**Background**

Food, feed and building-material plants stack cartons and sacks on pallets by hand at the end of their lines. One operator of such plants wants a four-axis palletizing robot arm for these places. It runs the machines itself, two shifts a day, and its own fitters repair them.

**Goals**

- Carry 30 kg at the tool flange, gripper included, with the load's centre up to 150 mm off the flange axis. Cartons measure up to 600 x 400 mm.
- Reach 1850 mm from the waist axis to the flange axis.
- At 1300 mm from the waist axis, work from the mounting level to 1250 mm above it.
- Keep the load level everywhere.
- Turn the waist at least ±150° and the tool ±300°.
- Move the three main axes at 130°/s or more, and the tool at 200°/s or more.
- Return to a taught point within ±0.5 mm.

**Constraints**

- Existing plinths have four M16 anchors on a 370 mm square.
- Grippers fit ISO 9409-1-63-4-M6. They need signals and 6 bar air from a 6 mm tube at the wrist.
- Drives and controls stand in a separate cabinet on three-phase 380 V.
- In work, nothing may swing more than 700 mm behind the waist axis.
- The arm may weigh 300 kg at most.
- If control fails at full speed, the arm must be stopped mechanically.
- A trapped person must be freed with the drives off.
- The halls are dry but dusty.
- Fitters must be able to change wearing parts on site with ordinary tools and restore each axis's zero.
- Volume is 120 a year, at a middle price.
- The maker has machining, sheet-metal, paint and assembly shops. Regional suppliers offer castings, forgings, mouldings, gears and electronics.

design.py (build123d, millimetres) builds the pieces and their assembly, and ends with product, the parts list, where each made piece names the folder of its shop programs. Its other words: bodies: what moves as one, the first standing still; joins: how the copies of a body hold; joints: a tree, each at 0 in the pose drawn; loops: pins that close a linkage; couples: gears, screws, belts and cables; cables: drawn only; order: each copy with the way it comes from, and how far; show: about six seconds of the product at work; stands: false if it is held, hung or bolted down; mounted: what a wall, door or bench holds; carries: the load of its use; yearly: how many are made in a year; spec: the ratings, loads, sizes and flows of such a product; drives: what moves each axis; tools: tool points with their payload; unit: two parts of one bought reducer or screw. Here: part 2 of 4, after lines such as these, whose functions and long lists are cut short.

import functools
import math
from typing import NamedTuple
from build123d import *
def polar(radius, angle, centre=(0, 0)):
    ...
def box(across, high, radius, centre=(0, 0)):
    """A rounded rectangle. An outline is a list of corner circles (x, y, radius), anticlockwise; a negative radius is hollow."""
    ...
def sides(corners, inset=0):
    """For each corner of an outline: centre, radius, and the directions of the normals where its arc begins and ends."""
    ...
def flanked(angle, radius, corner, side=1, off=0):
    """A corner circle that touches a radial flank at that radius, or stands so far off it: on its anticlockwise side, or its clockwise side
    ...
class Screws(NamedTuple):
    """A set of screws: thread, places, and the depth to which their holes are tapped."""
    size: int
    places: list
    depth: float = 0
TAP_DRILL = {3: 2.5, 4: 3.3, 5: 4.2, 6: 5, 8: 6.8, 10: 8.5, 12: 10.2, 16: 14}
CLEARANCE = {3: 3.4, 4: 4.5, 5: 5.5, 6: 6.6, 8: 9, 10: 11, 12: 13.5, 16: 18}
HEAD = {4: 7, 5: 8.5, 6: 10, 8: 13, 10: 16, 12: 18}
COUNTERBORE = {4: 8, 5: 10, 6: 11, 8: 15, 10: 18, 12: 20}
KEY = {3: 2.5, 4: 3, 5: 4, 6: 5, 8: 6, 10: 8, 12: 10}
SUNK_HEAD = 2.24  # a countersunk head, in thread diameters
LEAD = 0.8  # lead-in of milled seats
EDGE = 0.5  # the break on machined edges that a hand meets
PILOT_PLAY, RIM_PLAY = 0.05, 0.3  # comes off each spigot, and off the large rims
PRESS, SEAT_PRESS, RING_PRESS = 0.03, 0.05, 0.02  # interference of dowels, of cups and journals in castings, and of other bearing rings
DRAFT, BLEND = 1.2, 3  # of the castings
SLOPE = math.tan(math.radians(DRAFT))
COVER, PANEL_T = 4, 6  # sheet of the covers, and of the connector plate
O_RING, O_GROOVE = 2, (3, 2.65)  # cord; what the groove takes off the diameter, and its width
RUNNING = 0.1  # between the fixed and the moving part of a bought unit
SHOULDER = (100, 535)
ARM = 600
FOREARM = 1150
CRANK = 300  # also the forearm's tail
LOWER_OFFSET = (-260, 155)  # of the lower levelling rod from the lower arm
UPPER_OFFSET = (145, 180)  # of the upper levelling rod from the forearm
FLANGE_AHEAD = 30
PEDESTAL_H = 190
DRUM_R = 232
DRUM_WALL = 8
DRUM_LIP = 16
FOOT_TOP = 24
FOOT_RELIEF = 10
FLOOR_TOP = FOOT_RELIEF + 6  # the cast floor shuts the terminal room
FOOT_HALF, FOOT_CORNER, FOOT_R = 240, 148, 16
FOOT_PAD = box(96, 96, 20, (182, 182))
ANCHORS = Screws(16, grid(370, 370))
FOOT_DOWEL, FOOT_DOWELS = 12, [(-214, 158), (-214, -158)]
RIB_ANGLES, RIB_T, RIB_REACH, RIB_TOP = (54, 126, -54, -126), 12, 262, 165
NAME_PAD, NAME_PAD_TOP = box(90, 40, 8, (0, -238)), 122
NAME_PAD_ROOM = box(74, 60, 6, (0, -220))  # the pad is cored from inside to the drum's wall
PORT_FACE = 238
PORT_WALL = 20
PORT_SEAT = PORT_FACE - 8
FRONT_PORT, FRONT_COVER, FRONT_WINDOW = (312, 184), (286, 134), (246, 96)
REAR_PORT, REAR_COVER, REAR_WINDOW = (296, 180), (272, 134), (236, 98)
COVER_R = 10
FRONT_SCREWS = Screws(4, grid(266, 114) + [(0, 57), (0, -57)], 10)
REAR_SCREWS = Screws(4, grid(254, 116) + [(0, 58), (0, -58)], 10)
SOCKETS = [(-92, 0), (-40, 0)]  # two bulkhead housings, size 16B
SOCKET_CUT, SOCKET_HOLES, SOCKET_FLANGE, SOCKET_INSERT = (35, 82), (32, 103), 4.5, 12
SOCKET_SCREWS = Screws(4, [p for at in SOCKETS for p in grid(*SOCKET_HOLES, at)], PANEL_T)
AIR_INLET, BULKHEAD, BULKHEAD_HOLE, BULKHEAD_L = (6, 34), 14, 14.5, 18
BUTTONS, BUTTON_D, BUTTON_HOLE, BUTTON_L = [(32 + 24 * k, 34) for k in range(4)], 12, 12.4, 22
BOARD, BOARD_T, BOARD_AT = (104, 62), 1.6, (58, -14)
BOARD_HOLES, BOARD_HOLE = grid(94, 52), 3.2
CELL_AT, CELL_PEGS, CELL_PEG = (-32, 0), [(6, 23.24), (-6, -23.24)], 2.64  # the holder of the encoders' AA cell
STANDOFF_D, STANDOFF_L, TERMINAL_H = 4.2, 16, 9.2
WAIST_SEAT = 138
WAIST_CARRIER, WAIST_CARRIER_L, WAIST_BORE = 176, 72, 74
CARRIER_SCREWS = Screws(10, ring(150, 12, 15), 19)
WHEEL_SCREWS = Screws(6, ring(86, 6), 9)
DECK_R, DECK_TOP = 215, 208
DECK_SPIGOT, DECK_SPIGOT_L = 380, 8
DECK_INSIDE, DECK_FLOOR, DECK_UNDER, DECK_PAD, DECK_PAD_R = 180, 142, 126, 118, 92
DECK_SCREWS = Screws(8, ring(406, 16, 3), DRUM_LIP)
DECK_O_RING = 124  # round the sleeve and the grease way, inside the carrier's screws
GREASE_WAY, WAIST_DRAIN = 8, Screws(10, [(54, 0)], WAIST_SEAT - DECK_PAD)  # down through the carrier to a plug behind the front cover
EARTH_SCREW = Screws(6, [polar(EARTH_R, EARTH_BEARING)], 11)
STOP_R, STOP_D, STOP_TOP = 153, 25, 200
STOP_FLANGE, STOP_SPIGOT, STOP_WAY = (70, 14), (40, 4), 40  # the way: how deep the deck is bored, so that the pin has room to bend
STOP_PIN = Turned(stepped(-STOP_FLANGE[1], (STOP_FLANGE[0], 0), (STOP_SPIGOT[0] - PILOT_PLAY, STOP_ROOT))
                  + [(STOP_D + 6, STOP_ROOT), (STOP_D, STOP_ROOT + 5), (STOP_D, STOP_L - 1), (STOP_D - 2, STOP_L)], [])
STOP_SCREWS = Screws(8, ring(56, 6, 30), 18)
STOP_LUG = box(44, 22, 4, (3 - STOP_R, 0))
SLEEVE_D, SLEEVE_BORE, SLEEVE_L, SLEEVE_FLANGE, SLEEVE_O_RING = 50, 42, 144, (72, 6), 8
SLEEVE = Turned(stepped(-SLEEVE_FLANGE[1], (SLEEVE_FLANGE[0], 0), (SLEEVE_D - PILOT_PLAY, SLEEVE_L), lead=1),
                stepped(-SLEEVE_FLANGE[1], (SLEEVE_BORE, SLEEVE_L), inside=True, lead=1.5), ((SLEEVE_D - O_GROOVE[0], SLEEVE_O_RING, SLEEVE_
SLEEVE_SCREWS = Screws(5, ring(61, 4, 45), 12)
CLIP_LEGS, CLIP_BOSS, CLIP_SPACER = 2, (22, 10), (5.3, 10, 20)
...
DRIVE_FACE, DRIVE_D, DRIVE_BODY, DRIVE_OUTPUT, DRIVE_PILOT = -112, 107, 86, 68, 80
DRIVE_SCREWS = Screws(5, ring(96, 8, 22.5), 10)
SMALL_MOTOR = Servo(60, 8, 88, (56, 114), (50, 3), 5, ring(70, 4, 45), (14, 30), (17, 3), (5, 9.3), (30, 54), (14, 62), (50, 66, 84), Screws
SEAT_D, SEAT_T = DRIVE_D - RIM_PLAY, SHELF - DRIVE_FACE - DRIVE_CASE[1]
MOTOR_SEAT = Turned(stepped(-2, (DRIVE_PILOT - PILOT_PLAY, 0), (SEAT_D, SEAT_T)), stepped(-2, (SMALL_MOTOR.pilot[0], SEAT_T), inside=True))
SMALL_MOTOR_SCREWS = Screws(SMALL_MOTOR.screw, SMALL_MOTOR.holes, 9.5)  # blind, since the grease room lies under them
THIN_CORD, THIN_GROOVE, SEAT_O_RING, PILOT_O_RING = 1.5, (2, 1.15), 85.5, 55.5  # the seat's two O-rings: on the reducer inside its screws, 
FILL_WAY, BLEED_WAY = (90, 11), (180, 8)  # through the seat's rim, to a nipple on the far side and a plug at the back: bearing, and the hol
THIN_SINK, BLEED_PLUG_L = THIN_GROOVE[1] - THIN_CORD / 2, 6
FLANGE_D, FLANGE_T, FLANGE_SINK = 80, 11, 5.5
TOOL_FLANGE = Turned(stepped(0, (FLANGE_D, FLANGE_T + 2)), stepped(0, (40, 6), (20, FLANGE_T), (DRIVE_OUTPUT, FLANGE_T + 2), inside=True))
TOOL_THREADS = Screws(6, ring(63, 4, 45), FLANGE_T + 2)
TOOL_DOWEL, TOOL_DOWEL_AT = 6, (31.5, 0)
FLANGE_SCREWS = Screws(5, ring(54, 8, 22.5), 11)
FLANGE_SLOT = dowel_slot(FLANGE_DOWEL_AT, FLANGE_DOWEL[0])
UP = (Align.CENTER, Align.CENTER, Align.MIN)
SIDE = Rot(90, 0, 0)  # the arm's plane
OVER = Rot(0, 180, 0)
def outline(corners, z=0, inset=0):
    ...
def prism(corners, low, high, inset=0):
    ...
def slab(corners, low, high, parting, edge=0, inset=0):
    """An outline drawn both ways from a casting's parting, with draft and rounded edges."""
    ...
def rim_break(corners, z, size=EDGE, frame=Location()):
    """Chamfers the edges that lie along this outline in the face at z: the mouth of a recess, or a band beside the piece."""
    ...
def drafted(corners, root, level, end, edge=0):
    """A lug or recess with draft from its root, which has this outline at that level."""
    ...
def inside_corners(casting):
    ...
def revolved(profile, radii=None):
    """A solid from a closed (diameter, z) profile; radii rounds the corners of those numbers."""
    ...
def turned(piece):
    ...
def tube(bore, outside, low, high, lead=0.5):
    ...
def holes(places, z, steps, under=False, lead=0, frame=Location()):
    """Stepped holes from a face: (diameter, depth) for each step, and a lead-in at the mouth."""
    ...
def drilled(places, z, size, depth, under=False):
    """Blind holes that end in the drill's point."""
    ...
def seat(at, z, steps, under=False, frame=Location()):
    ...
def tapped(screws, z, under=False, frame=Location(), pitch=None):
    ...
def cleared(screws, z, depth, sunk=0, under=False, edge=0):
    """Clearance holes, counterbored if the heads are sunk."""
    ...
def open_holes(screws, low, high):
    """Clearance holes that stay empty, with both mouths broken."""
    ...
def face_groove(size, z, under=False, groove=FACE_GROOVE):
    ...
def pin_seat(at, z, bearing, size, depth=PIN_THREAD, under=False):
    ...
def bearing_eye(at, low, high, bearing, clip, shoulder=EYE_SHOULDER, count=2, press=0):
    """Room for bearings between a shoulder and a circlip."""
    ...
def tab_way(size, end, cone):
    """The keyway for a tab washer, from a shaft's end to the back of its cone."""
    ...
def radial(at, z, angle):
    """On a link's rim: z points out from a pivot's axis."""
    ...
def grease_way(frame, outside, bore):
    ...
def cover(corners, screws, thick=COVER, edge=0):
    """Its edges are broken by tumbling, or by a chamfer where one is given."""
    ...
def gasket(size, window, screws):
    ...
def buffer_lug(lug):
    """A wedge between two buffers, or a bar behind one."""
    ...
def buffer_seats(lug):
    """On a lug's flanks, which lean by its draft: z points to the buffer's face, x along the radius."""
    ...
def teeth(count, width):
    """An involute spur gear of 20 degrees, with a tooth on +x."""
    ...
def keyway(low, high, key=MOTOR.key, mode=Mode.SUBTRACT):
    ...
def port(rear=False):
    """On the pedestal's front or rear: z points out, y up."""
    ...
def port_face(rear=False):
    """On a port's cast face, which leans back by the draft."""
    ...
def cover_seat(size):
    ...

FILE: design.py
def port_block(size, inset=0, low=FOOT_RELIEF):
    half = size[0] / 2
    return slab(box(PORT_FACE - 100 - inset, 2 * (half - inset), 14 - inset / 2, ((PORT_FACE + 100 - inset) / 2, 0)), low, size[1] - inset, FOOT_RELIEF, 6)


@functools.cache
def pedestal_body():
    grow = (PEDESTAL_H - FOOT_RELIEF) * math.tan(math.radians(DRAFT))
    a, b = FOOT_HALF - FOOT_R, FOOT_CORNER
    foot = [(i * x, j * y, FOOT_R) for (i, j), pair in zip(((1, 1), (-1, 1), (-1, -1), (1, -1)), (((a, b), (b, a)), ((b, a), (a, b))) * 2) for x, y in pair]
    with BuildPart(mode=Mode.PRIVATE) as body:
        add(revolved([(0, FOOT_RELIEF), (2 * (DRUM_R + grow), FOOT_RELIEF), (2 * DRUM_R, PEDESTAL_H), (0, PEDESTAL_H)]))
        add(slab(foot, FOOT_RELIEF, FOOT_TOP, FOOT_RELIEF, 3))
        feet = slab(foot, 0, FOOT_RELIEF, FOOT_RELIEF) & slab(FOOT_PAD, 0, FOOT_RELIEF, FOOT_RELIEF)
        with PolarLocations(0, 4):
            add(feet)
        add(slab(NAME_PAD, FOOT_RELIEF, NAME_PAD_TOP, FOOT_RELIEF, 4))
        add(port_block(FRONT_PORT))
        add(port_block(REAR_PORT).rotate(Axis.Z, 180))
        with BuildPart(mode=Mode.PRIVATE) as rib:
            for z, reach, thick in ((FOOT_TOP - 4, RIB_REACH, RIB_T + 6), (RIB_TOP, DRUM_R - 2, RIB_T)):
                with BuildSketch(Plane.XY.offset(z)):
                    with Locations((reach - 25, 0)):
                        RectangleRounded(50, thick, 4)
            loft()
        for angle in RIB_ANGLES:
            add(rib.part.rotate(Axis.Z, angle))
        fillet(inside_corners(body.part), BLEND)
    return body.part


@functools.cache
def pedestal_room():
    """The drum's inside, from its floor up through its lip, the back of the side pad, and the two windows."""
    inner, lip = 2 * (DRUM_R - DRUM_WALL), PEDESTAL_H - DRUM_LIP
    with BuildPart(mode=Mode.PRIVATE) as room:
        add(revolved([(0, FLOOR_TOP), (inner + 7, FLOOR_TOP), (inner, lip), (DECK_SPIGOT - 6, lip), (DECK_SPIGOT - 6, PEDESTAL_H + 3), (0, PEDESTAL_H + 3)], {1: 6, 2: 6}))
        add(slab([(*FLOOR_CLIP_SCREW.places[0], CLIP_BOSS[0] / 2)], FLOOR_TOP, FLOOR_CLIP_SEAT, FLOOR_TOP), mode=Mode.SUBTRACT)
        add(slab(NAME_PAD_ROOM, FLOOR_TOP, NAME_PAD_TOP - DRUM_WALL, FOOT_TOP, 4))
        for rear, size, window in ((False, FRONT_PORT, FRONT_WINDOW), (True, REAR_PORT, REAR_WINDOW)):
            with Locations(port(rear)):
                add(prism(box(size[0] - 24, size[1] - 44, 12), 100, PORT_FACE - PORT_WALL))
                add(prism(box(*window, COVER_R), 100, PORT_FACE + 2))
        for rear, size in ((False, FRONT_PORT), (True, REAR_PORT)):
            with Locations(port(rear) * Pos(0, 0, PORT_FACE - PORT_WALL)):
                add(prism(box(size[0] - 24, size[1] - 44, 12), 0, 20) - prism(box(*(REAR_WINDOW if rear else FRONT_WINDOW), COVER_R), 0, 20), mode=Mode.SUBTRACT)
    return room.part


def make_pedestal():
    with BuildPart() as pedestal:
        add(pedestal_body())
        chamfer(pedestal.edges().group_by(Axis.Z)[-1], EDGE)
        add(pedestal_room(), mode=Mode.SUBTRACT)
        seat((0, 0), PEDESTAL_H, [(DECK_SPIGOT, DRUM_LIP)])
        tapped(DECK_SCREWS, PEDESTAL_H)
        cleared(ANCHORS, FOOT_TOP, FOOT_TOP, edge=EDGE)
        holes(FOOT_DOWELS, FOOT_TOP, [(FOOT_DOWEL, FOOT_TOP)], lead=EDGE)
        tapped(FLOOR_CLIP_SCREW, FOOT_RELIEF, under=True)
        for rear, size, screws in ((False, FRONT_COVER, FRONT_SCREWS), (True, REAR_COVER, REAR_SCREWS)):
            with Locations(port(rear)):
                add(prism(cover_seat(size), PORT_SEAT, PORT_FACE + 2), mode=Mode.SUBTRACT)
            rim_break(cover_seat(size), 0, frame=port_face(rear))
            tapped(screws, PORT_SEAT, frame=port(rear))
    return pedestal.part


def make_front_cover():
    with BuildPart() as plate:
        add(cover(box(*FRONT_COVER, COVER_R), FRONT_SCREWS))
    return plate.part


def make_front_gasket():
    with BuildPart() as sheet:
        add(gasket(FRONT_COVER, FRONT_WINDOW, FRONT_SCREWS))
    return sheet.part


def make_rear_gasket():
    with BuildPart() as sheet:
        add(gasket(REAR_COVER, REAR_WINDOW, REAR_SCREWS))
    return sheet.part


def make_connector_plate():
    with BuildPart() as plate:
        add(cover(box(*REAR_COVER, COVER_R), REAR_SCREWS, PANEL_T))
        for at in SOCKETS:
            add(prism(box(*SOCKET_CUT, 3, at), 0, PANEL_T), mode=Mode.SUBTRACT)
        tapped(SOCKET_SCREWS, PANEL_T)
        holes([AIR_INLET], PANEL_T, [(BULKHEAD_HOLE, PANEL_T)])
        holes(BUTTONS, PANEL_T, [(BUTTON_HOLE, PANEL_T)])
        holes(shifted(BOARD_HOLES, BOARD_AT), PANEL_T, [(STANDOFF_D, PANEL_T)])
    return plate.part


def shifted(places, by):
    return [(x + by[0], y + by[1]) for x, y in places]


def make_brake_board():  # brake release and encoder battery
    with BuildPart() as board:
        add(prism(box(*BOARD, 2), 0, BOARD_T))
        holes(BOARD_HOLES, BOARD_T, [(BOARD_HOLE, BOARD_T)])
        holes(shifted(CELL_PEGS, CELL_AT), BOARD_T, [(CELL_PEG, BOARD_T)])
    return board.part


@functools.cache
def deck_body():
    shoulder = PEDESTAL_H - DECK_SPIGOT_L
    profile = [(0, DECK_PAD), (2 * DECK_PAD_R, DECK_PAD), (2 * DECK_PAD_R + 16, DECK_UNDER), (DECK_SPIGOT - 16, DECK_UNDER), (DECK_SPIGOT - 4, shoulder - 2),
               (DECK_SPIGOT - RIM_PLAY, shoulder), (DECK_SPIGOT - RIM_PLAY, PEDESTAL_H), (2 * DECK_R, PEDESTAL_H), (2 * DECK_R - 1, DECK_TOP),
               (2 * DECK_INSIDE + 1, DECK_TOP), (2 * DECK_INSIDE - 4, shoulder), (2 * DECK_INSIDE - 20, DECK_FLOOR), (0, DECK_FLOOR)]
    with BuildPart(mode=Mode.PRIVATE) as body:
        add(revolved(profile, {3: 10, 11: 4}))
        under = [(0, DECK_PAD), (DECK_SPIGOT - 7, DECK_PAD), profile[4], (2 * DECK_INSIDE, shoulder - 2), (2 * DECK_INSIDE - 10, DECK_UNDER + 8), (0, DECK_UNDER + 8)]
        add(slab([(STOP_R, 0, STOP_FLANGE[0] / 2 + 3)], DECK_PAD, shoulder, shoulder) & revolved(under))
    return body.part


def make_deck_ring():
    with BuildPart() as deck:
        add(deck_body())
        cleared(DECK_SCREWS, DECK_TOP, DECK_TOP - PEDESTAL_H)
        seat((0, 0), DECK_FLOOR, [(WAIST_CARRIER, DECK_FLOOR - WAIST_SEAT)])
        seat((0, 0), DECK_PAD, [(SLEEVE_D, WAIST_SEAT - DECK_PAD)], under=True)
        cleared(CARRIER_SCREWS, WAIST_SEAT, WAIST_SEAT - DECK_PAD)
        tapped(SLEEVE_SCREWS, DECK_PAD, under=True)
        tapped(EARTH_SCREW, DECK_PAD, under=True)
        tapped(WAIST_DRAIN, DECK_PAD, under=True, pitch=GREASE_PITCH)
        face_groove(DECK_O_RING, WAIST_SEAT)
        seat((STOP_R, 0), DECK_PAD, [(STOP_SPIGOT[0], STOP_WAY)], under=True)
        tapped(STOP_SCREWS, DECK_PAD, True, Pos(STOP_R, 0))
        holes([WAIST_ZERO], DECK_TOP, [(ZERO_HOLE, ZERO_DEPTH)])
    return deck.part


def make_stop_pin():
    with BuildPart() as pin:
        add(turned(STOP_PIN))
        cleared(STOP_SCREWS, 0, STOP_FLANGE[1])
    return pin.part


def make_cable_sleeve():
    with BuildPart() as sleeve:
        add(turned(SLEEVE))
        cleared(SLEEVE_SCREWS, 0, SLEEVE_FLANGE[1])
    return sleeve.part


# Waist


@functools.cache
def gear_housing_body():
    with BuildPart(mode=Mode.PRIVATE) as body:
        add(revolved([(0, HOUSING_FOOT), (2 * HOUSING_FOOT_R, HOUSING_FOOT), (2 * HOUSING_FOOT_R + 10, HOUSING_RIM), (2 * HOUSING_R - RIM_PLAY, HOUSING_RIM),
                      (2 * HOUSING_R - RIM_PLAY, HOUSING_SEAT), (2 * DOME_R, HOUSING_SEAT), (2 * DOME_R - 2, DOME_TOP), (0, DOME_TOP)], {2: 5, 6: 6}))
        add(slab(MOTOR_BOSS, HOUSING_SEAT, MOTOR_FACE, HOUSING_SEAT))
        add(slab([(0, 0, CLAMP_BOSS_R)], DOME_TOP, MOTOR_FACE, DOME_TOP))
        add(slab(STOP_LUG, HOUSING_FOOT + 1, HOUSING_RIM, HOUSING_RIM))
    return body.part


def make_gear_housing():
    with BuildPart() as housing:
        add(gear_housing_body())
        seat((0, 0), HOUSING_FOOT, HOUSING_BORES, under=True)
        holes([(0, 0)], MOTOR_FACE, [(SLEEVE_SEAL[1] + 6, MOTOR_FACE - DOME_TOP)])
        seat((0, 0), DOME_TOP, [(SLEEVE_SEAL[1], SLEEVE_SEAL[2] + 1), (SLEEVE_PASS, 20)])
        seat(WAIST_MOTOR, MOTOR_FACE, PINION_ROOM)
        tapped(CASE_SCREWS, HOUSING_FOOT, under=True)
        tapped(WAIST_MOTOR_SCREWS, MOTOR_FACE)
        tapped(TABLE_SCREWS, HOUSING_RIM, under=True)
        tapped(WAIST_PLUGS, DOME_TOP, pitch=GREASE_PITCH)
        tapped(CLAMP_SCREWS, MOTOR_FACE)
        holes([TABLE_DOWEL_AT], HOUSING_SEAT, [(DOWEL[0] - PRESS, HOUSING_SEAT - HOUSING_RIM)])
    return housing.part


JAW_FACE = Pos(CLAMP_WAY / 2, 0, CLAMP_T / 2) * Plane.YZ.location  # the two ends of the clamp's frame: z points out


def make_cable_clamp():
    with BuildPart() as frame:
        add(prism(CLAMP, 0, CLAMP_T))
        cleared(CLAMP_SCREWS, CLAMP_T, CLAMP_T)
        tapped(JAW_SCREWS, 0, frame=JAW_FACE)
    return frame.part


def make_clamp_jaw():
    with BuildPart() as jaw:
        Box(JAW[0], CLAMP_T, JAW[1], align=UP)
        cleared(JAW_SCREWS, JAW[1], JAW[1])
    return jaw.part


def make_waist_wheel():
    with BuildPart() as wheel:
        add(teeth(WHEEL_TEETH, WHEEL_W))
        add(revolved(WHEEL.inside + [(0, WHEEL_W), (0, 0)]), mode=Mode.SUBTRACT)
        cleared(WHEEL_SCREWS, WHEEL_W, WHEEL_W, sunk=WHEEL_SINK)
    return wheel.part


def make_waist_pinion():
    with BuildPart() as pinion:
        add(teeth(PINION_TEETH, PINION_W))
        add(revolved(PINION.outside[2:] + [(0, PINION_L), (0, PINION_W)]))
        add(revolved(PINION.inside + [(0, PINION_L), (0, 0)]), mode=Mode.SUBTRACT)
        keyway(0, PINION_L)
    return pinion.part


def flared(inset=0):
    radius, high = TABLE_R - 1.5 - inset, EYE_SEAT - TABLE_UNDER
    return revolved([(0, TABLE_UNDER), (2 * radius, TABLE_UNDER), (2 * (radius + high * math.tan(math.radians(FLARE))), EYE_SEAT), (0, EYE_SEAT)])


def cheek(far=False):
    """On a cheek: z points out along the shoulder's axis, y up."""
    return SIDE * Pos(*SHOULDER) * (OVER if far else Rot(0, 0, 0))


def eye_boss(side):
    """Round under the eye bolt, and square to the cheek's inner face."""
    x, y = EYE_AT
    return [(x, side * y, EYE_BOSS / 2), *[(x - side * way * (EYE_BOSS / 2 - 1.5), side * (CHEEK_IN - 1), 2) for way in (1, -1)]]


EYE_BOSS_FRONT = Pos(EYE_AT[0], -EYE_BOSS_HOLE_AT[0], EYE_BOSS_HOLE_AT[1]) * Plane.YZ.location


def table_opening(low):
    """In the disc, round the gear housing's dome and its motor boss."""
    return slab([(0, 0, DOME_R)], low, TABLE_TOP, low, inset=-5) + slab(MOTOR_BOSS, low, TABLE_TOP, low, inset=-5)


@functools.cache
def turntable_body():
    front = SHOULDER[0] + CHEEK_R - FRONT_WALL
    with BuildPart(mode=Mode.PRIVATE) as gap:
        with Locations((front, 0, TABLE_TOP)):
            Box(400, 2 * CHEEK_IN, 100, align=(Align.MAX, Align.CENTER, Align.MIN))
        add(flared(FRONT_WALL), mode=Mode.INTERSECT)
        with Locations((SHOULDER[0], 0, FRONT_WALL_TOP)):
            Box(400, 2 * CHEEK_IN, 400, align=UP)
        with Locations(SIDE):
            for x in POCKET_X:
                for side, top in zip((-1, 1), POCKET_TOPS):
                    add(slab(box(POCKET_W, top - POCKET_FOOT, 8, (x, (top + POCKET_FOOT) / 2)), side * CHEEK_IN, side * (CHEEK_IN + POCKET_DEPTH), side * CHEEK_IN))
    with BuildPart(mode=Mode.PRIVATE) as body:
        with Locations(SIDE):
            add(slab(CHEEK, -CHEEK_OUT, CHEEK_OUT, 0, 4))
        add(flared(), mode=Mode.INTERSECT)
        add(gap.part, mode=Mode.SUBTRACT)
        add(revolved([(0, TABLE_UNDER), (2 * TABLE_R, TABLE_UNDER), (2 * TABLE_R - 1.5, TABLE_TOP), (0, TABLE_TOP)], {2: 6}))
        with Locations(SIDE):
            add(slab(EAR, -EAR_OUT, -CHEEK_IN, -CHEEK_IN))
        x, y, wide, top = FRONT_POST
        add(prism(box(26, wide, 5, (x + 12, y)), TABLE_TOP - 4, top) & flared(4))
        add(table_opening(TABLE_UNDER), mode=Mode.SUBTRACT)
        fillet([edge for edge in inside_corners(body.part) if abs(edge.center().Y) > CHEEK_IN + 1 and edge.center().Z < SHOULDER[1] + CHEEK_R - 20], BLEND)
        for side in (1, -1):
            add(prism(eye_boss(side), EYE_SEAT - 36, EYE_SEAT) - gap.part)
        with Locations(cheek()):
            for lug in (EAR_LUG, CHEEK_LUG):
                add(buffer_lug(lug))
    return body.part


def make_turntable():
    with BuildPart() as table:
        add(turntable_body())
        chamfer(table.edges().filter_by(Plane.XY).filter_by_position(Axis.Z, EYE_SEAT - EDGE, EYE_SEAT + EDGE).filter_by_position(Axis.X, EYE_AT[0] - EYE_BOSS, EYE_AT[0] + EYE_BOSS), EDGE)
        seat((0, 0), TABLE_UNDER, [(2 * HOUSING_R, HOUSING_SEAT - TABLE_UNDER)], under=True)
        cleared(TABLE_SCREWS, TABLE_TOP, TABLE_TOP - HOUSING_SEAT)
        drilled(TABLE_TIES, HOUSING_SEAT, COUNTERBORE[TABLE_SCREWS.size], TIE_SINK, under=True)
        holes([TABLE_DOWEL_AT], HOUSING_SEAT, [(DOWEL[0], DOWEL_DEPTH + 2)], under=True)
        holes([WAIST_ZERO], TABLE_TOP, [(ZERO_HOLE, TABLE_TOP - TABLE_UNDER)])
        for far in (False, True):
            seat((0, 0), CHEEK_OUT, [(REDUCER_CASE, CHEEK_OUT - CHEEK_IN)], frame=cheek(far))
            tapped(REDUCER_SCREWS, CHEEK_OUT, frame=cheek(far))
            z = -CHEEK_OUT if far else CHEEK_OUT
            seat(CHEEK_HOLE_AT, z, [(CHEEK_HOLE, CHEEK_OUT - CHEEK_IN)], far, SIDE)
            holes([polar(ZERO_R, ARM_ZERO if far else CRANK_ZERO, SHOULDER)], z, [(ZERO_HOLE, CHEEK_OUT - CHEEK_IN)], far, EDGE, SIDE)
            tapped(CLIP_SCREWS, z, far, SIDE)
        seat(ANCHOR, -EAR_OUT, [(POST_D, EAR_OUT - CHEEK_IN)], True, SIDE)
        tapped(POST_SCREWS, -EAR_OUT, True, SIDE * Pos(*ANCHOR))
        for frame in buffer_seats(EAR_LUG) + buffer_seats(CHEEK_LUG):
            tapped(BUFFER_SCREWS, 0, frame=cheek() * frame)
        tapped(EYE_BOLTS, EYE_SEAT)
        tapped(EYE_BOSS_HOLE, EYE_BOSS / 2 + 0.5, frame=EYE_BOSS_FRONT)
    return table.part


def make_buffer():
    with BuildPart() as buffer:
        Box(*BUFFER, align=UP)
        cleared(BUFFER_SCREWS, BUFFER[2], BUFFER[2], sunk=BUFFER[2] - BUFFER_FLOOR)
    return buffer.part


def make_motor_adapter():
    with BuildPart() as adapter:
        add(turned(ADAPTER))
        cleared(REDUCER_SCREWS, ADAPTER_T, ADAPTER_T - REDUCER_FLANGE_T, sunk=ADAPTER_SINK, edge=EDGE)
        tapped(ADAPTER_SCREWS, ADAPTER_T)
        tapped(ADAPTER_PLUGS, ADAPTER_T, pitch=GREASE_PITCH)
        face_groove(ADAPTER_O_RING, REDUCER_FLANGE_T, under=True)
    return adapter.part


def make_levelling_post():
    with BuildPart() as post:
        add(turned(POST))
        cleared(POST_SCREWS, 0, POST_FLANGE[1])
        pin_seat((0, 0), POST_L, ROD_BEARING, 8)
    return post.part


# Arm

MOUTH = Pos(0, 0, sum(HUB_ROOM) / 2) * Plane.YZ.location  # in the lower arm's hub: z points in
ELBOW_NIPPLE = radial(ARM_HEAD[:2], ELBOW_NIPPLE_Z, 0)
WRIST_NIPPLE = radial((FOREARM, 0), WRIST_NIPPLE_Z, NIPPLE_BEARING)


def arm_horn(flank):
    """On the hub, behind a radial flank."""
    return [flanked(flank, 70, 8), flanked(flank, BUFFER_TO - 4, 10), (*polar(70, flank + HORN_BACK), 14)]


def arm_recess(flank):
    """Room for a lug and its buffers outside the hub, from a radial flank round to the arm's back."""
    return [flanked(flank, BUFFER_FROM + 1.5, 4), flanked(flank, BUFFER_TO + 8, 6), *[(*polar(BUFFER_AT + 8, flank + angle), 36) for angle in (18, 48)], (*polar(200, 90), 10), (*polar(116, 125), 8),
            (0, 0, -ARM_HUB_R - 1)]


@functools.cache
def lower_arm_body():
    with BuildPart(mode=Mode.PRIVATE) as body:
        add(slab(ARM_OUTLINE, ARM_FAR, ARM_NEAR, ARM_PARTING, 6))
        add(slab([(ARM, 0, ELBOW_DRUM_R)], ARM_FAR, ARM_NEAR, ARM_PARTING, 3))
        add(slab([(0, 0, ARM_HUB_R - 3)], -HUB_FACE, ARM_FAR + 12, ARM_FAR + 12))
        add(slab(ARM_LUG, *ARM_LUG_LANE, ARM_PARTING, 4))
        add(slab(ARM_PAD[0], ARM_PAD[1], ARM_FAR + 6, ARM_FAR + 6, 4))
        with BuildSketch(Plane.XZ):
            Polygon((ARM_STEP[0], ARM_STEP[1]), (ARM_STEP[0] + 3, ARM_NEAR + 1), (-120, ARM_NEAR + 1), (-120, ARM_STEP[1]), align=None)
        extrude(amount=ARM_HUB_R, both=True, mode=Mode.SUBTRACT)
        fillet([edge for edge in inside_corners(body.part) if edge.center().X < ARM - ELBOW_DRUM_R], BLEND)
        add(slab(BACK_RIB, -HUB_FACE, ARM_FAR + 6, ARM_FAR + 6))
        add(drafted(arm_recess(BACK_FLANK), -HUB_FACE - 1, EAR_LUG.lane, FAR_RECESS, BLEND), mode=Mode.SUBTRACT)
        add(drafted(arm_recess(SHUT_FLANK), ARM_NEAR + 1, CRANK_LUG.lane, NEAR_RECESS, BLEND), mode=Mode.SUBTRACT)
        add(drafted(arm_horn(NOSE_FLANK), NOSE_ROOT, EAR_LUG.lane, -HUB_FACE))
        add(drafted(arm_horn(HORN_FLANK), HORN_ROOT, CRANK_LUG.lane, ARM_NEAR))
        fillet([edge for edge in inside_corners(body.part) if edge.center().X < -ARM_HUB_R + 15 and HORN_ROOT + 1 < edge.center().Z < ARM_STEP[1] - 1], BLEND)
    return body.part

@functools.cache
def lower_arm_room():
    """The cored inside, with its mouth in the hub, the side holes and the elbow's port."""
    with BuildPart(mode=Mode.PRIVATE) as room:
        add(slab(ARM_OUTLINE, ARM_FAR + ARM_WALL, ARM_NEAR - ARM_WALL, ARM_PARTING, 5, ARM_WALL))
        with Locations((ARM_STEP[0] + ARM_WALL + 3, 0, HUB_ROOM[1])):
            Box(ARM_HUB_R, 2 * ARM_HUB_R, ARM_NEAR, align=(Align.MAX, Align.CENTER, Align.MIN), mode=Mode.SUBTRACT)
        add(prism([(0, 0, HUB_BOSS_R)], HUB_ROOM[1], ARM_NEAR), mode=Mode.SUBTRACT)
        add(prism([(0, 0, ARM_HUB_R)], ARM_FAR, HUB_ROOM[1]) - prism([(0, 0, ARM_HUB_R - HUB_WALL), (ARM_HUB_R, 0, ARM_HUB_R)], *HUB_ROOM), mode=Mode.SUBTRACT)
        add(prism(box(182, 2 * ARM_HUB_R, 4, (101, 0)), ARM_FAR, FAR_RECESS + ARM_WALL), mode=Mode.SUBTRACT)
        add(prism(arm_recess(SHUT_FLANK), NEAR_RECESS - ARM_WALL, ARM_NEAR, inset=-2 * ARM_WALL), mode=Mode.SUBTRACT)
        add(prism([ARM_HEAD], HEAD_ROOM, ARM_NEAR), mode=Mode.SUBTRACT)
        add(prism([ARM_HEAD], ARM_FAR, ARM_FAR + 12), mode=Mode.SUBTRACT)
        with Locations(MOUTH):
            add(prism(box(*ARM_MOUTH, MOUTH_R), -ARM_HUB_R - 4, -60))
        for at in ARM_HOLES:
            add(prism([(*at, ARM_HOLE / 2)], ARM_FAR - 4, ARM_NEAR + 4))
        add(prism([(ARM, 0, ELBOW_PORT / 2)], ARM_FAR - 4, HEAD_ROOM - 10))
    return room.part


def make_lower_arm():
    cup = ELBOW_CONE - ELBOW_BEARING.width
    with BuildPart() as arm:
        add(lower_arm_body())
        add(lower_arm_room(), mode=Mode.SUBTRACT)
        seat((0, 0), -HUB_FACE, [(REDUCER_CARRIER, HUB_FACE - HUB_SEAT)], under=True)
        tapped(HUB_BOLTS, -HUB_SEAT, under=True)
        face_groove(HUB_O_RING, -HUB_SEAT, under=True)
        seat((0, 0), ARM_NEAR, [(HUB_BEARING[1] - RING_PRESS, ARM_NEAR - HUB_BEARING_Z), (HUB_BEARING[1] - 10, ARM_NEAR - HUB_BEARING_Z + 3)])
        seat((ARM, 0), ARM_NEAR, [(ELBOW_BEARING.outside - SEAT_PRESS, ARM_NEAR - cup), (ELBOW_PASS, ARM_NEAR - ELBOW_SHOULDER)])
        seat((ARM, 0), HEAD_ROOM, [(ELBOW_BEARING.outside - SEAT_PRESS, ELBOW_SHOULDER - HEAD_ROOM)], under=True)
        tapped(ELBOW_COVER_SCREWS, ARM_FAR, True, Pos(ARM, 0))
        grease_way(ELBOW_NIPPLE, ARM_HEAD[2], ELBOW_PASS - 4)
        tapped(PAD_SCREWS, -PAD_FRONT, frame=SIDE)
        holes([NOSE_ZERO], -HUB_FACE, [(ZERO_HOLE, ZERO_DEPTH)], under=True)
        tapped(MOUTH_CLIP_SCREW, HORN_ROOT, under=True)
    return arm.part


def make_elbow_cover():
    with BuildPart() as plate:
        add(cover([(0, 0, ELBOW_COVER_D / 2)], ELBOW_COVER_SCREWS))
    return plate.part


@functools.cache
def crank_body():
    with BuildPart(mode=Mode.PRIVATE) as body:
        add(slab(CRANK_OUTLINE, *WEB, WEB[1], 4))
        add(slab(WEIGHT_OUTLINE, *WEB, WEB[1]))
        add(buffer_lug(CRANK_LUG))
        fillet([edge for edge in inside_corners(body.part) if abs(edge.center().Z - WEB[0]) < 0.01 and edge.center().X < CRANK], BLEND)
        flat = slab(box(200, 200, 4, (HUB_FLAT - 100, 0)), WEB[1], HUB_FACE, WEB[1]).rotate(Axis.Z, HUB_FLAT_BEARING)
        add(slab([(0, 0, CRANK_HUB_R)], WEB[1], HUB_FACE, WEB[1]) & flat)
        add(drafted(CRANK_LOBE, WEB[1], CHEEK_LUG.lane, HUB_FACE))
        add(slab(CRANK_RIB, WEB[1], HUB_FACE, WEB[1]))
        add(slab(FORK, WEB[1], FORK_JAW[1], WEB[1]))
        add(prism([(CRANK, 0, FORK_ROOM)], WEB[1], FORK_JAW[0]), mode=Mode.SUBTRACT)
        add(prism([(CRANK, 0, FORK_BOSS / 2)], PUSH_FACE, FORK_JAW[0]))
        add(revolved([(0, CUP_FLOOR), (CRANK_CUP[0] - 4, CUP_FLOOR), (CRANK_CUP[0], HUB_FACE), (0, HUB_FACE)], {1: 8}), mode=Mode.SUBTRACT)
    return body.part


def make_crank():
    with BuildPart() as crank:
        add(crank_body())
        chamfer(crank.edges().group_by(Axis.Z)[-1], EDGE)
        holes([(0, 0)], CUP_FLOOR, [(JOURNAL_SEAT, CUP_FLOOR - WEB[0])])
        seat((0, 0), HUB_FACE, [(REDUCER_CARRIER, HUB_FACE - HUB_SEAT)])
        tapped(HUB_BOLTS, HUB_SEAT)
        face_groove(HUB_O_RING, HUB_SEAT)
        holes([(0, 0)], WEB[0], [(JOURNAL_COLLAR + 4, JOURNAL_FACE - WEB[0])], True, EDGE)
        seat((CRANK, 0), WEB[0], [(CRANK_PIN_SEAT, WEB[1] - WEB[0])], under=True)
        seat((CRANK, 0), PUSH_FACE, [(PUSH_BEARING[0], FORK_JAW[1] - PUSH_FACE)], under=True)
        seat((CRANK, 0), FORK_JAW[1], [(PUSH_BEARING[0], 2 * LEAD)])
        for frame in buffer_seats(CRANK_LUG):
            tapped(BUFFER_SCREWS, 0, frame=frame)
        holes([LOBE_ZERO], HUB_FACE, [(ZERO_HOLE, ZERO_DEPTH)])
        cleared(WEIGHT_SCREWS, WEB[1], WEB[1] - WEB[0], sunk=WEIGHT_SINK, edge=EDGE)
        holes(WEIGHT_DOWELS[:1], WEB[0], [(DOWEL[0], WEIGHT_PIN_OUT + 1)], under=True)
        add(prism(WEIGHT_SLOT, WEB[0], WEB[0] + WEIGHT_PIN_OUT + 1), mode=Mode.SUBTRACT)
        open_holes(TOOLING_HOLES, *WEB)
    return crank.part


def make_crank_journal():
    with BuildPart() as journal:
        add(turned(JOURNAL))
    return journal.part


def make_counterweight():
    with BuildPart() as weight:
        add(prism(WEIGHT_OUTLINE, WEIGHT_FAR, WEB[0]))
        chamfer(weight.edges().group_by(Axis.Z)[0], WEIGHT_EDGE)
        holes([WEIGHT_RELIEF_AT], WEB[0], [(WEIGHT_RELIEF, WEB[0] - WEIGHT_RELIEF_END)])
        chamfer(weight.edges().group_by(Axis.Z)[-1], EDGE)
        tapped(WEIGHT_SCREWS, WEB[0])
        holes(WEIGHT_DOWELS, WEB[0], [(DOWEL[0] - PRESS, DOWEL[1] - WEIGHT_PIN_OUT)])
    return weight.part


def make_push_rod():
    with BuildPart() as rod:
        add(prism(PUSH_OUTLINE, PUSH_LANE[0], PUSH_NEAR))
        for x in (0, ARM):
            add(prism([(x, 0, PUSH_EYE_R)], PUSH_NEAR, PUSH_LANE[1]))
        chamfer(rod.edges().group_by(Axis.Z)[0] + rod.edges().group_by(Axis.Z)[-1], PUSH_EDGE)
        for bevel in PUSH_BEVELS:
            rim_break(bevel, PUSH_NEAR, PUSH_EDGE)
        for x in (0, ARM):
            bearing_eye((x, 0), *PUSH_LANE, PUSH_BEARING, PUSH_CLIP, PUSH_SHOULDER, 1, RING_PRESS)
            holes([(x, 0)], PUSH_LANE[0], [(PUSH_MOUTH, PUSH_SHOULDER)], True, EDGE)
    return rod.part


def push_pin(shape):
    with BuildPart() as pin:
        add(turned(shape))
        tapped(PUSH_THREAD, shape.outside[-1][1])
    return pin.part


def make_crank_pin():
    return push_pin(CRANK_PIN)


def make_tail_pin():
    return push_pin(TAIL_PIN)


def make_push_spacer():
    with BuildPart() as spacer:
        add(turned(PUSH_SPACER))
    return spacer.part


def make_guide_washer():
    with BuildPart() as washer:
        add(make_ring(*GUIDE_WASHER))
    return washer.part


def nipple_boss(top):
    """From inside the barrel out to that radius."""
    start = BARREL_R - NIPPLE_BOSS
    return [(*polar(y, NIPPLE_BEARING + 90, polar(x, NIPPLE_BEARING, (FOREARM, 0))), r) for x, y, r in box(top - start, NIPPLE_BOSS, 3, ((top + start) / 2, 0))]


@functools.cache
def forearm_body():
    with BuildPart(mode=Mode.PRIVATE) as body:
        add(slab(FORE_OUTLINE, FORE_FAR, FORE_NEAR, FORE_PARTING, 7))
        add(slab(TAIL_OUTLINE, FORE_FAR, TAIL_NEAR, FORE_PARTING, 6))
        add(slab([(0, 0, ELBOW_LUG_R)], FORE_FAR, FORE_PARTING + 10, FORE_PARTING, 4))
        add(slab([(-CRANK, 0, TAIL_BOSS / 2)], PUSH_FACE, FORE_FAR, FORE_FAR))
        fillet([edge for edge in inside_corners(body.part) if edge.is_closed], BLEND)
        add(slab(nipple_boss(NIPPLE_R + (WRIST_NIPPLE_Z - NIPPLE_BOSS / 2 - FORE_PARTING) * SLOPE), FORE_PARTING - 6, WRIST_NIPPLE_Z + NIPPLE_BOSS / 2, FORE_PARTING, 2))
    return body.part


@functools.cache
def forearm_room():
    """The cored inside and its two windows."""
    with BuildPart(mode=Mode.PRIVATE) as room:
        add(slab(FORE_OUTLINE, FORE_FAR + FORE_WALL, FORE_NEAR - FORE_WALL, FORE_PARTING, 4, FORE_WALL + 1))
        add(slab(TAIL_OUTLINE, FORE_FAR + FORE_WALL + 1, TAIL_NEAR - FORE_WALL - 1, FORE_PARTING, 4, FORE_WALL + 1))
        add(prism([(-CRANK - 6, 0, 34)], FORE_FAR, FORE_NEAR), mode=Mode.SUBTRACT)
        add(prism([(0, 0, ELBOW_LUG_R - 10)], FORE_FAR, ELBOW_PAD), mode=Mode.SUBTRACT)
        add(prism([(FOREARM, 0, BARREL_R)], FORE_FAR, BARREL_FLOOR), mode=Mode.SUBTRACT)
        for screw, top in ((FOREARM_CLIP_SCREW, FOREARM_CLIP_SEAT), (FOREARM_EARTH, FOREARM_CLIP_SEAT), (GUIDE_SCREW, GUIDE_SEAT)):
            add(slab([(*screw.places[0], CLIP_BOSS[0] / 2)], FORE_FAR, top, FORE_FAR), mode=Mode.SUBTRACT)
        with Locations((COVER_START - 8, 0, COVER_RIM)):
            Box(FOREARM, 300, 30, align=(Align.MIN, Align.CENTER, Align.MIN), mode=Mode.SUBTRACT)
        for window in (SERVICE_WINDOW, SIDE_WINDOW):
            add(prism(window, COVER_RIM - 10, FORE_NEAR + 4))
    return room.part


def air_slot_face():
    """On the forearm's drafted underside, at the middle of its slot: z points out."""
    centre, radius, _, bearing = sides(FORE_OUTLINE)[0]
    (x0, y0), (u, v), (x, z, *_) = polar(radius, bearing, centre), polar(1, bearing), AIR_SLOT
    return Pos(x, y0 - (u * (x - x0) + (z - FORE_PARTING) * SLOPE) / v, z) * Rot(0, 0, bearing + 90) * Rot(90 - DRAFT, 0, 0)


def make_forearm():
    cup, wrist = WRIST_CONE + WRIST_BEARING.width, (FOREARM, 0)
    with BuildPart() as arm:
        add(forearm_body())
        add(forearm_room(), mode=Mode.SUBTRACT)
        with Locations((COVER_START, 0, COVER_SEAT)):
            Box(FOREARM, 300, 10, align=(Align.MIN, Align.CENTER, Align.MIN), mode=Mode.SUBTRACT)
        tapped(SERVICE_SCREWS, COVER_SEAT)
        tapped(SIDE_SCREWS, COVER_SEAT)
        seat((0, 0), FORE_FAR, [(ELBOW_SPIGOT[0], ELBOW_PAD - FORE_FAR)], under=True)
        tapped(ELBOW_SCREWS, FORE_FAR, under=True)
        holes(LUG_HOLES, FORE_FAR, [(TAP_DRILL[ELBOW_SCREWS.size], LUG_HOLES_END - FORE_FAR)], under=True)
        holes([ELBOW_DOWEL_AT], FORE_FAR, [(ELBOW_DOWEL - PRESS, ELBOW_PAD - FORE_FAR)], under=True)
        seat((-CRANK, 0), PUSH_FACE, [(PUSH_BEARING[0], TAIL_SPIGOT + 1), (CLEARANCE[PUSH_THREAD.size], TAIL_NEAR - PUSH_FACE)], under=True)
        seat(wrist, FORE_FAR, [(BARREL_RECESS[0], BARREL_RECESS[1] - FORE_FAR)], under=True)
        seat(wrist, BARREL_RECESS[1], [(WRIST_BEARING.outside - SEAT_PRESS, cup - BARREL_RECESS[1]), (WRIST_PASS, WRIST_SHOULDER - BARREL_RECESS[1])], under=True)
        seat(wrist, BARREL_FLOOR, [(WRIST_BEARING.outside - SEAT_PRESS, BARREL_FLOOR - WRIST_SHOULDER)])
        grease_way(WRIST_NIPPLE, NIPPLE_R, WRIST_PASS)
        for screw in (FOREARM_CLIP_SCREW, FOREARM_EARTH):
            tapped(screw, FORE_FAR, under=True)
        tapped(GUIDE_SCREW, GUIDE_SEAT)
        cleared(FOREARM_TOOLING, FORE_FAR, FORE_WALL, under=True, edge=EDGE)
        x, z, long, wide = AIR_SLOT
        with BuildSketch(Plane.XZ.offset(36)):
            with Locations((x, z)):
                SlotOverall(long, wide)
        extrude(amount=20, mode=Mode.SUBTRACT)
        rim_break(AIR_MOUTH, 0, frame=air_slot_face())
        rim_break(COVER_STEP, FORE_NEAR)
    return arm.part


def make_tail_cap():
    with BuildPart() as cap:
        add(turned(TAIL_CAP))
    return cap.part


def make_side_cover():
    with BuildPart() as plate:
        add(cover(SIDE_COVER, SIDE_SCREWS, edge=EDGE))
        holes([(FOREARM, 0)], COVER, [(COVER_DIMPLE[1], COVER)], lead=(COVER_DIMPLE[0] - COVER_DIMPLE[1]) / 2)
    return plate.part


def make_cover_liner():
    with BuildPart() as liner:
        add(prism(LINER, 0, LINER_T))
    return liner.part


def make_service_cover():
    with BuildPart() as plate:
        add(cover(SERVICE_COVER, SERVICE_SCREWS))
    return plate.part


def make_elbow_shaft():
    with BuildPart() as shaft:
        add(turned(ELBOW_SHAFT))
        cleared(ELBOW_SCREWS, FORE_FAR, FORE_FAR - ELBOW_FLANGE[1])
        add(prism(ELBOW_SLOT, ELBOW_FLANGE[1], FORE_FAR), mode=Mode.SUBTRACT)
        tab_way(ELBOW_BEARING.bore, ELBOW_END, ELBOW_NUT)
    return shaft.part


def make_seal_ring():
    with BuildPart() as spacer:
        add(turned(SEAL_RING))
    return spacer.part


# Levelling linkage


@functools.cache
def elbow_plate_body():
    with BuildPart(mode=Mode.PRIVATE) as body:
        add(slab(PLATE_OUTLINE, *WEB, WEB[1], 4))
        extrude(outline(PLATE_WINDOW, WEB[1]), WEB[1] - WEB[0], dir=(0, 0, -1), taper=-2, mode=Mode.SUBTRACT)
        add(slab([(0, 0, PLATE_HUB_R - 1)], WEB[1], PLATE_HUB_END, WEB[1]))
        add(slab([(*UPPER_OFFSET, PLATE_BOSS_R - 2)], WEB[1], UPPER_BOSS, WEB[1]))
        fillet(inside_corners(body.part), BLEND)
    return body.part


def make_elbow_plate():
    with BuildPart() as plate:
        add(elbow_plate_body())
        bearing_eye((0, 0), WEB[0], PLATE_HUB_END, PLATE_BEARING, PLATE_CLIP, PLATE_SHOULDER - WEB[0])
        pin_seat(UPPER_OFFSET, UPPER_BOSS, ROD_BEARING, 8)
        pin_seat(LOWER_OFFSET, WEB[0], ROD_BEARING, 8, WEB[1] - WEB[0], under=True)
        open_holes(PLATE_TOOLING, *WEB)
    return plate.part


def levelling_rod(centres):
    with BuildPart() as rod:
        with Locations(Plane.YZ):
            add(tube(0, ROD_D, ROD_SHORT, centres - ROD_SHORT, lead=1))
    return rod.part


def make_lower_rod():
    return levelling_rod(ARM)


def make_upper_rod():
    return levelling_rod(FOREARM)


def rod_eye(pitch):
    socket = Pos(0, 0, EYE_W / 2) * Plane.YZ.location
    with BuildPart() as eye:
        add(prism([(0, 0, EYE_R)], 0, EYE_W))
        with Locations(socket):
            add(revolved([(0, 0), (SOCKET_D, 0), (SOCKET_D, SOCKET_END), (0, SOCKET_END)]))
            Box(SOCKET_D, EYE_W, EYE_SHANK, align=UP)
        fillet([e for e in eye.edges().filter_by(Axis.Z) if abs(abs(e.center().Y) - SOCKET_D / 2) < 0.01 and e.center().X < EYE_SHANK - 1], EYE_FILLET)
        bearing_eye((0, 0), 0, EYE_W, ROD_BEARING, ROD_CLIP)
        tapped(Screws(ROD_D, [(0, 0)], EYE_THREAD), SOCKET_END, frame=socket, pitch=pitch)
    return eye.part


def make_fine_rod_eye():
    return rod_eye(ROD_PITCHES[0])


def make_coarse_rod_eye():
    return rod_eye(ROD_PITCHES[1])


def make_rod_pin():
    with BuildPart() as pin:
        add(turned(ROD_PIN))
    return pin.part


def make_rod_spacer():
    with BuildPart() as spacer:
        add(turned(ROD_SPACER))
    return spacer.part


# Wrist

DRIVE_AXIS = Pos(FLANGE_AHEAD, 0, WRIST_MID) * Rot(-90, 0, 0)  # in the wrist housing: z points up
FILL_PORT, BLEED_PORT = (radial((0, 0), SEAT_T / 2, angle) for angle, _ in (FILL_WAY, BLEED_WAY))  # in the motor seat
SEAT_PLACE = DRIVE_AXIS * Pos(0, 0, SHELF - SEAT_T)


@functools.cache
def wrist_body():
    with BuildPart(mode=Mode.PRIVATE) as body:
        add(slab(WRIST_OUTLINE, 0, WRIST_NEAR, WRIST_MID, 5))
        add(slab(HORN_OUTLINE, 0, UPPER_BOSS, WRIST_MID, 5))
        apron = slab([(x + WRIST_APRON, y, r) for x, y, r in WRIST_OUTLINE], 0, WRIST_NEAR, WRIST_MID, 5)
        add(apron & slab(box(80, WRIST_SEAM - WRIST_UNDER + 10, 3, (110, (WRIST_SEAM + WRIST_UNDER - 10) / 2)), 0, WRIST_NEAR, WRIST_MID))
        drum = prism([(0, 0, WRIST_BULGE)], WRIST_UNDER - 4, SHELF_TOP + 1)
        add(DRIVE_AXIS * drum & slab(box(100, SHELF_TOP - WRIST_UNDER + 2, 3, (FLANGE_AHEAD, (SHELF_TOP + WRIST_UNDER - 2) / 2)), WRIST_MID - WRIST_BULGE - 1, 6, 6))
    return body.part


@functools.cache
def wrist_room():
    """The cored motor room, its window, and the way up through the shelf."""
    with BuildPart(mode=Mode.PRIVATE) as room:
        add(slab(WRIST_OUTLINE, WRIST_PAD, WRIST_NEAR - WRIST_PAD, WRIST_MID, 3, WRIST_WALL))
        split(bisect_by=Plane(origin=(0, SHELF_TOP, 0), z_dir=(0, 1, 0)))
        add(prism(WRIST_WINDOW, -4, WRIST_PAD + 6))
        with Locations(DRIVE_AXIS):
            add(prism(box(MOTOR_WAY, MOTOR_WAY, 9), SHELF - 4, SHELF_TOP + 4))
            add(prism(box(*PLUG_WAY, 5, (-PLUG_WAY[0] / 2 + 1, 0)), SHELF - 4, SHELF_TOP + 4))
    return room.part


def make_wrist_housing():
    with BuildPart() as housing:
        add(wrist_body())
        add(wrist_room(), mode=Mode.SUBTRACT)
        with Locations((0, WRIST_UNDER, 0)):
            Box(300, 10, 300, align=(Align.CENTER, Align.MAX, Align.CENTER), mode=Mode.SUBTRACT)
        rim_break(BULGE_BEVEL, -WRIST_UNDER, frame=DRIVE_AXIS * OVER)
        seat((0, 0), WRIST_UNDER, [(DRIVE_D, SHELF - WRIST_UNDER)], True, DRIVE_AXIS)
        tapped(DRIVE_SCREWS, SHELF, True, DRIVE_AXIS)
        seat((0, 0), WRIST_NEAR, [(WRIST_SPIGOT[0], WRIST_SPIGOT[1] + 1), (WRIST_WAY, WRIST_PAD)])
        tapped(WRIST_SCREWS, WRIST_NEAR)
        holes([WRIST_DOWEL_AT], WRIST_NEAR, [(WRIST_DOWEL - PRESS, WRIST_PAD)])
        pin_seat(UPPER_OFFSET, UPPER_BOSS, ROD_BEARING, 8)
        tapped(WRIST_COVER_SCREWS, 0, under=True)
        holes([WRIST_VENT_AT], WRIST_NEAR, [(WRIST_VENT, WRIST_PAD)])
        holes([WRIST_ZERO], WRIST_NEAR, [(ZERO_HOLE, ZERO_DEPTH)], lead=EDGE)
        for frame, (_, size) in ((FILL_PORT, FILL_WAY), (BLEED_PORT, BLEED_WAY)):
            holes([(0, 0)], DRIVE_D / 2 - 4, [(size, WRIST_BULGE)], True, frame=SEAT_PLACE * frame)
    return housing.part


def from_behind(places):
    return [(-p[0], *p[1:]) for p in places][::-1]


def make_wrist_cover():
    with BuildPart() as plate:
        add(cover(from_behind(WRIST_COVER), Screws(4, from_behind(WRIST_COVER_SCREWS.places))))
        holes(from_behind([AIR_OUTLET]), COVER, [(BULKHEAD_HOLE, COVER)])
        holes(from_behind([TOOL_SOCKET_AT]), COVER, [(TOOL_SOCKET_HOLE, COVER)])
    return plate.part


def make_wrist_shaft():
    with BuildPart() as shaft:
        add(turned(WRIST_SHAFT))
        cleared(WRIST_SCREWS, WRIST_FLANGE[1], WRIST_FLANGE[1] - WRIST_NEAR, sunk=WRIST_SINK)
        add(prism(WRIST_SLOT, WRIST_NEAR, WRIST_FLANGE[1]), mode=Mode.SUBTRACT)
        tab_way(WRIST_BEARING.bore, WRIST_END, WRIST_NUT)
    return shaft.part


def make_motor_seat():
    with BuildPart() as plate:
        add(turned(MOTOR_SEAT))
        cleared(DRIVE_SCREWS, SEAT_T, SEAT_T)
        tapped(SMALL_MOTOR_SCREWS, SEAT_T)
        face_groove(SEAT_O_RING, 0, True, THIN_GROOVE)
        face_groove(PILOT_O_RING, SEAT_T, False, THIN_GROOVE)
        for frame in (FILL_PORT, BLEED_PORT):
            grease_way(frame, SEAT_D / 2, SMALL_MOTOR.pilot[0])
    return plate.part


def make_tool_flange():
    with BuildPart() as flange:
        add(turned(TOOL_FLANGE))
        cleared(FLANGE_SCREWS, 0, FLANGE_T, sunk=FLANGE_SINK, under=True)
        tapped(TOOL_THREADS, 0, under=True)
        holes([TOOL_DOWEL_AT], 0, [(TOOL_DOWEL, FLANGE_T + 2)], under=True)
        add(prism(FLANGE_SLOT, 0, FLANGE_T), mode=Mode.SUBTRACT)
    return flange.part


# Bought parts


def hexagon(across, low, high, mode=Mode.ADD):
    with BuildPart(mode=Mode.PRIVATE) as bar:
        with BuildSketch(Plane.XY.offset(low)):
            RegularPolygon(across / 2, 6, major_radius=False)
        extrude(amount=high - low)
    add(bar.part, mode=mode)


def shank(size, length):
    return [(0, -length), (0.85 * size, -length), (size, 0.075 * size - length)]

@functools.cache
def make_cap_screw(size, length):
    with BuildPart() as screw:
        add(revolved(shank(size, length) + [(size, 0), (HEAD[size], 0), (HEAD[size], 0.9 * size), (HEAD[size] - 0.2 * size, size), (0, size)]))
        hexagon(KEY[size], 0.45 * size, size, Mode.SUBTRACT)
    return screw.part


@functools.cache
def make_sunk_screw(size, length):
    with BuildPart() as screw:
        add(revolved(shank(size, length) + [(size, size * (1 - SUNK_HEAD) / 2), (SUNK_HEAD * size, 0), (0, 0)]))
        hexagon(0.63 * size, -0.4 * size, 0, Mode.SUBTRACT)
    return screw.part


def make_board_screw():
    with BuildPart() as screw:
        add(revolved(shank(3, 6) + [(3, 0), (5.6, 0), (5.6, 1.1), (3.2, 2.4), (0, 2.4)]))
        with Locations(Pos(0, 0, 1), Pos(0, 0, 1) * Rot(0, 0, 90)):
            Box(3, 0.7, 2, align=UP, mode=Mode.SUBTRACT)
    return screw.part


def make_nut(size, across, high):
    edge = 0.08 * across
    with BuildPart() as nut:
        hexagon(across, 0, high)
        add(revolved([(size, 0), (across, 0), (1.2 * across, edge), (1.2 * across, high - edge), (across, high), (size, high)]), mode=Mode.INTERSECT)
    return nut.part


def make_slotted_nut(size, lock):
    with BuildPart() as nut:
        add(tube(size, lock[0], 0, lock[1]))
        with PolarLocations(lock[0] / 2, 4):
            Box(5, 6, lock[1], align=UP, mode=Mode.SUBTRACT)
    return nut.part


def make_tab_washer(size, lock):  # the idle tabs lie flat
    (wide, deep), slot = TAB, lock[0] / 2 - 2.5
    with BuildPart() as washer:
        with BuildSketch():
            Circle(lock[2] / 2)
            with PolarLocations(lock[3] / 4, 12, 105):
                Rectangle(lock[3] / 2, wide - 1)
            with Locations((0, (slot + TAB_T) / 2)):
                Rectangle(wide - 1, slot + TAB_T)
            Circle(size / 2, mode=Mode.SUBTRACT)
            with Locations((0, size / 2)):
                Rectangle(wide, 2 * deep)
        extrude(amount=TAB_T)
        with Locations((0, slot, 0)):
            Box(wide - 1, TAB_T, 5, align=(Align.CENTER, Align.MIN, Align.MIN))
    return washer.part


def make_nilos_ring(bearing):
    """Clamped behind the cone; its rim runs on the cup's face."""
    rim, drop = bearing.outside - 2, bearing.cup - bearing.width
    return revolved([(bearing.bore, 0), (rim - 2 * SHIELD_T, 0), (rim - 2 * SHIELD_T, drop), (rim, drop), (rim, SHIELD_T), (bearing.bore, SHIELD_T)])


def make_grease_nipple():
    with BuildPart() as nipple:
        add(revolved([(2.5, -NIPPLE_L), (NIPPLE.size - 1.2, -NIPPLE_L), (NIPPLE.size, 0.6 - NIPPLE_L), (NIPPLE.size, 3), (4.9, 4.4), (4.9, 5.8), (6.5, 6.8), (6.5, 7.9), (3.2, 10.5),
                      (2, 10.5), (2, 10), (0, 10), (0, 3), (2.5, 3)]))
        with Locations(Rot(0, 0, 30)):
            hexagon(7, 0, 3)
        holes([(0, 0)], 3, [(2.5, 3)])
        with Locations((0, 0, 9.6)):
            Sphere(0.9)
    return nipple.part


def make_p_clip(clip):
    """Its screw stands on the origin, and the bundle runs along y. Band and lining are drawn as one."""
    centre = Pos(clip.reach, 0, clip.bundle / 2 + clip.band) * SIDE
    with BuildPart() as band:
        add(prism(box(clip.reach + clip.wide / 2, clip.wide, 3, (clip.reach / 2 - clip.wide / 4, 0)), 0, CLIP_LEGS))
        with Locations(centre):
            add(tube(clip.bundle, clip.bundle + 2 * clip.band - 0.2, -clip.wide / 2 - 1, clip.wide / 2 + 1))
        cleared(Screws(clip.screw, [(0, 0)]), CLIP_LEGS, CLIP_LEGS)
    return band.part


def make_ring(bore, outside, high):
    return tube(bore, outside, 0, high, lead=0)


def make_dowel(size, length):
    return tube(0, size, 0, length, lead=size / 10)


def make_o_ring(seat):
    with BuildPart() as seal:
        Torus((seat - O_GROOVE[0] + O_RING) / 2, O_RING / 2)
    return seal.part


def make_face_o_ring(size, cord=O_RING):
    with BuildPart() as seal:
        Torus(size / 2, cord / 2)
    return seal.part


def make_inner_ring(bearing):  # balls and seals are drawn as part of the two rings
    return make_ring(bearing[0], bearing[3], bearing[2])


def make_outer_ring(bearing):
    return tube(bearing[3] + 0.6, bearing[1], 0, bearing[2], lead=0.3)


def make_roller_inner():
    (bore, _, wide, ribs), (race, rib) = PUSH_BEARING, PUSH_RACE
    return stepped_ring(0, [(ribs, rib), (race, wide - rib), (ribs, wide)], [(bore, wide)])


def make_roller_outer():  # the barrel rollers and the seals are drawn as part of it
    (_, outside, wide, ribs), (race, rib) = PUSH_BEARING, PUSH_RACE
    return stepped_ring(0, [(outside, wide)], [(ribs + 0.6, rib - RUNNING), (race + RUNNING, wide - rib + RUNNING), (ribs + 0.6, wide)])


def make_taper_cup(bearing):
    slope = 2 * math.tan(math.radians(bearing.angle))
    raceway = [(0.08 + (z - bearing.apex) * slope, z) for z in (bearing.cup, 0)]
    return revolved([(bearing.outside, 0), (bearing.outside, bearing.cup), *raceway], {0: 1})


def make_taper_cone(bearing):
    half, lean = math.radians(bearing.angle - bearing.lean), math.radians(bearing.lean)
    low, high, long = bearing.width - 0.87 * bearing.cone, bearing.width - 0.19 * bearing.cone, 0.68 * bearing.cone
    small, large = (2 * (z - bearing.apex) * math.tan(lean - half) + 0.1 for z in (low, high))
    middle, front = ((low + high) / 2 - bearing.apex) / math.cos(lean), bearing.width - bearing.cone
    with BuildPart() as cone:
        add(revolved([(bearing.bore, front), (small + 0.24 * bearing.roller, front), (small + 0.24 * bearing.roller, low), (small, low), (large, high),
                      (large + 0.7 * bearing.roller, high), (large + 0.7 * bearing.roller, bearing.width), (bearing.bore, bearing.width)], {7: 1}))
        with Locations(*[Rot(0, 0, 360 * k / bearing.rollers) * Pos(0, 0, bearing.apex) * Rot(0, bearing.lean, 0) * Pos(0, 0, middle) for k in range(bearing.rollers)]):
            Cone((middle - long / 2) * math.tan(half), (middle + long / 2) * math.tan(half), long)
    return cone.part


def make_shaft_seal(shaft, outside, wide):
    case = [(0.93, 0), (1, 0.1), (1, 0.9), (0.93, 1), (0.76, 1), (0.72, 0.95), (0.72, 0.28)]
    lip = [(0.3, 0.28), (0.25, 0.42), (0.3, 0.56), (0.3, 0.76), (0.36, 0.8), (0.36, 0.88), (0.3, 0.95), (0.23, 0.95), (0, 0.72), (0.205, 0.28), (0.22, 0)]
    return revolved([(shaft + a * (outside - shaft), b * wide) for a, b in case] + [(shaft + 2 * a * wide, b * wide) for a, b in lip])


def make_circlip(clip):
    groove, thick, _, lug, back = clip
    gap, hole = 1.2 * lug, 2.5
    with BuildPart() as spring:
        with BuildSketch():
            Circle(groove / 2)
            with Locations((0, -0.2 * back)):
                Circle(groove / 2 - 0.8 * back, mode=Mode.SUBTRACT)
            with Locations((0, lug - groove / 2)):
                Rectangle(gap + 4 * hole, lug, align=(Align.CENTER, Align.MAX))
            Circle(groove / 2, mode=Mode.INTERSECT)
            Rectangle(gap, groove, align=(Align.CENTER, Align.MAX), mode=Mode.SUBTRACT)
            with Locations((0, lug - hole - groove / 2)):
                with GridLocations(gap + 2 * hole, 0, 2, 1):
                    Circle(hole / 3, mode=Mode.SUBTRACT)
        extrude(amount=thick)
    return spring.part


def make_eye_bolt():
    with BuildPart() as bolt:
        add(revolved(shank(EYE_BOLTS.size, EYE_SHAFT) + [(EYE_BOLTS.size, 0), (EYE_RING[0], 0), (EYE_RING[0], 5.4), (8, 12), (0, 12)]))
        with Locations(Pos(0, 0, EYE_RING[1] / 2 - 1) * SIDE):
            Torus(sum(EYE_RING) / 4, (EYE_RING[1] - EYE_RING[0]) / 4)
    return bolt.part


def make_grease_plug():
    with BuildPart() as plug:
        add(revolved(shank(10, PLUG_L) + [(10, 0), (14, 0), (14, 2.5), (13, 3), (0, 3)]))
        hexagon(5, -2, 3, Mode.SUBTRACT)
    return plug.part


def make_bleed_plug():
    with BuildPart() as plug:
        add(revolved(shank(NIPPLE.size, BLEED_PLUG_L) + [(NIPPLE.size, 0), (0, 0)]))
        hexagon(3, -3, 0, Mode.SUBTRACT)
    return plug.part
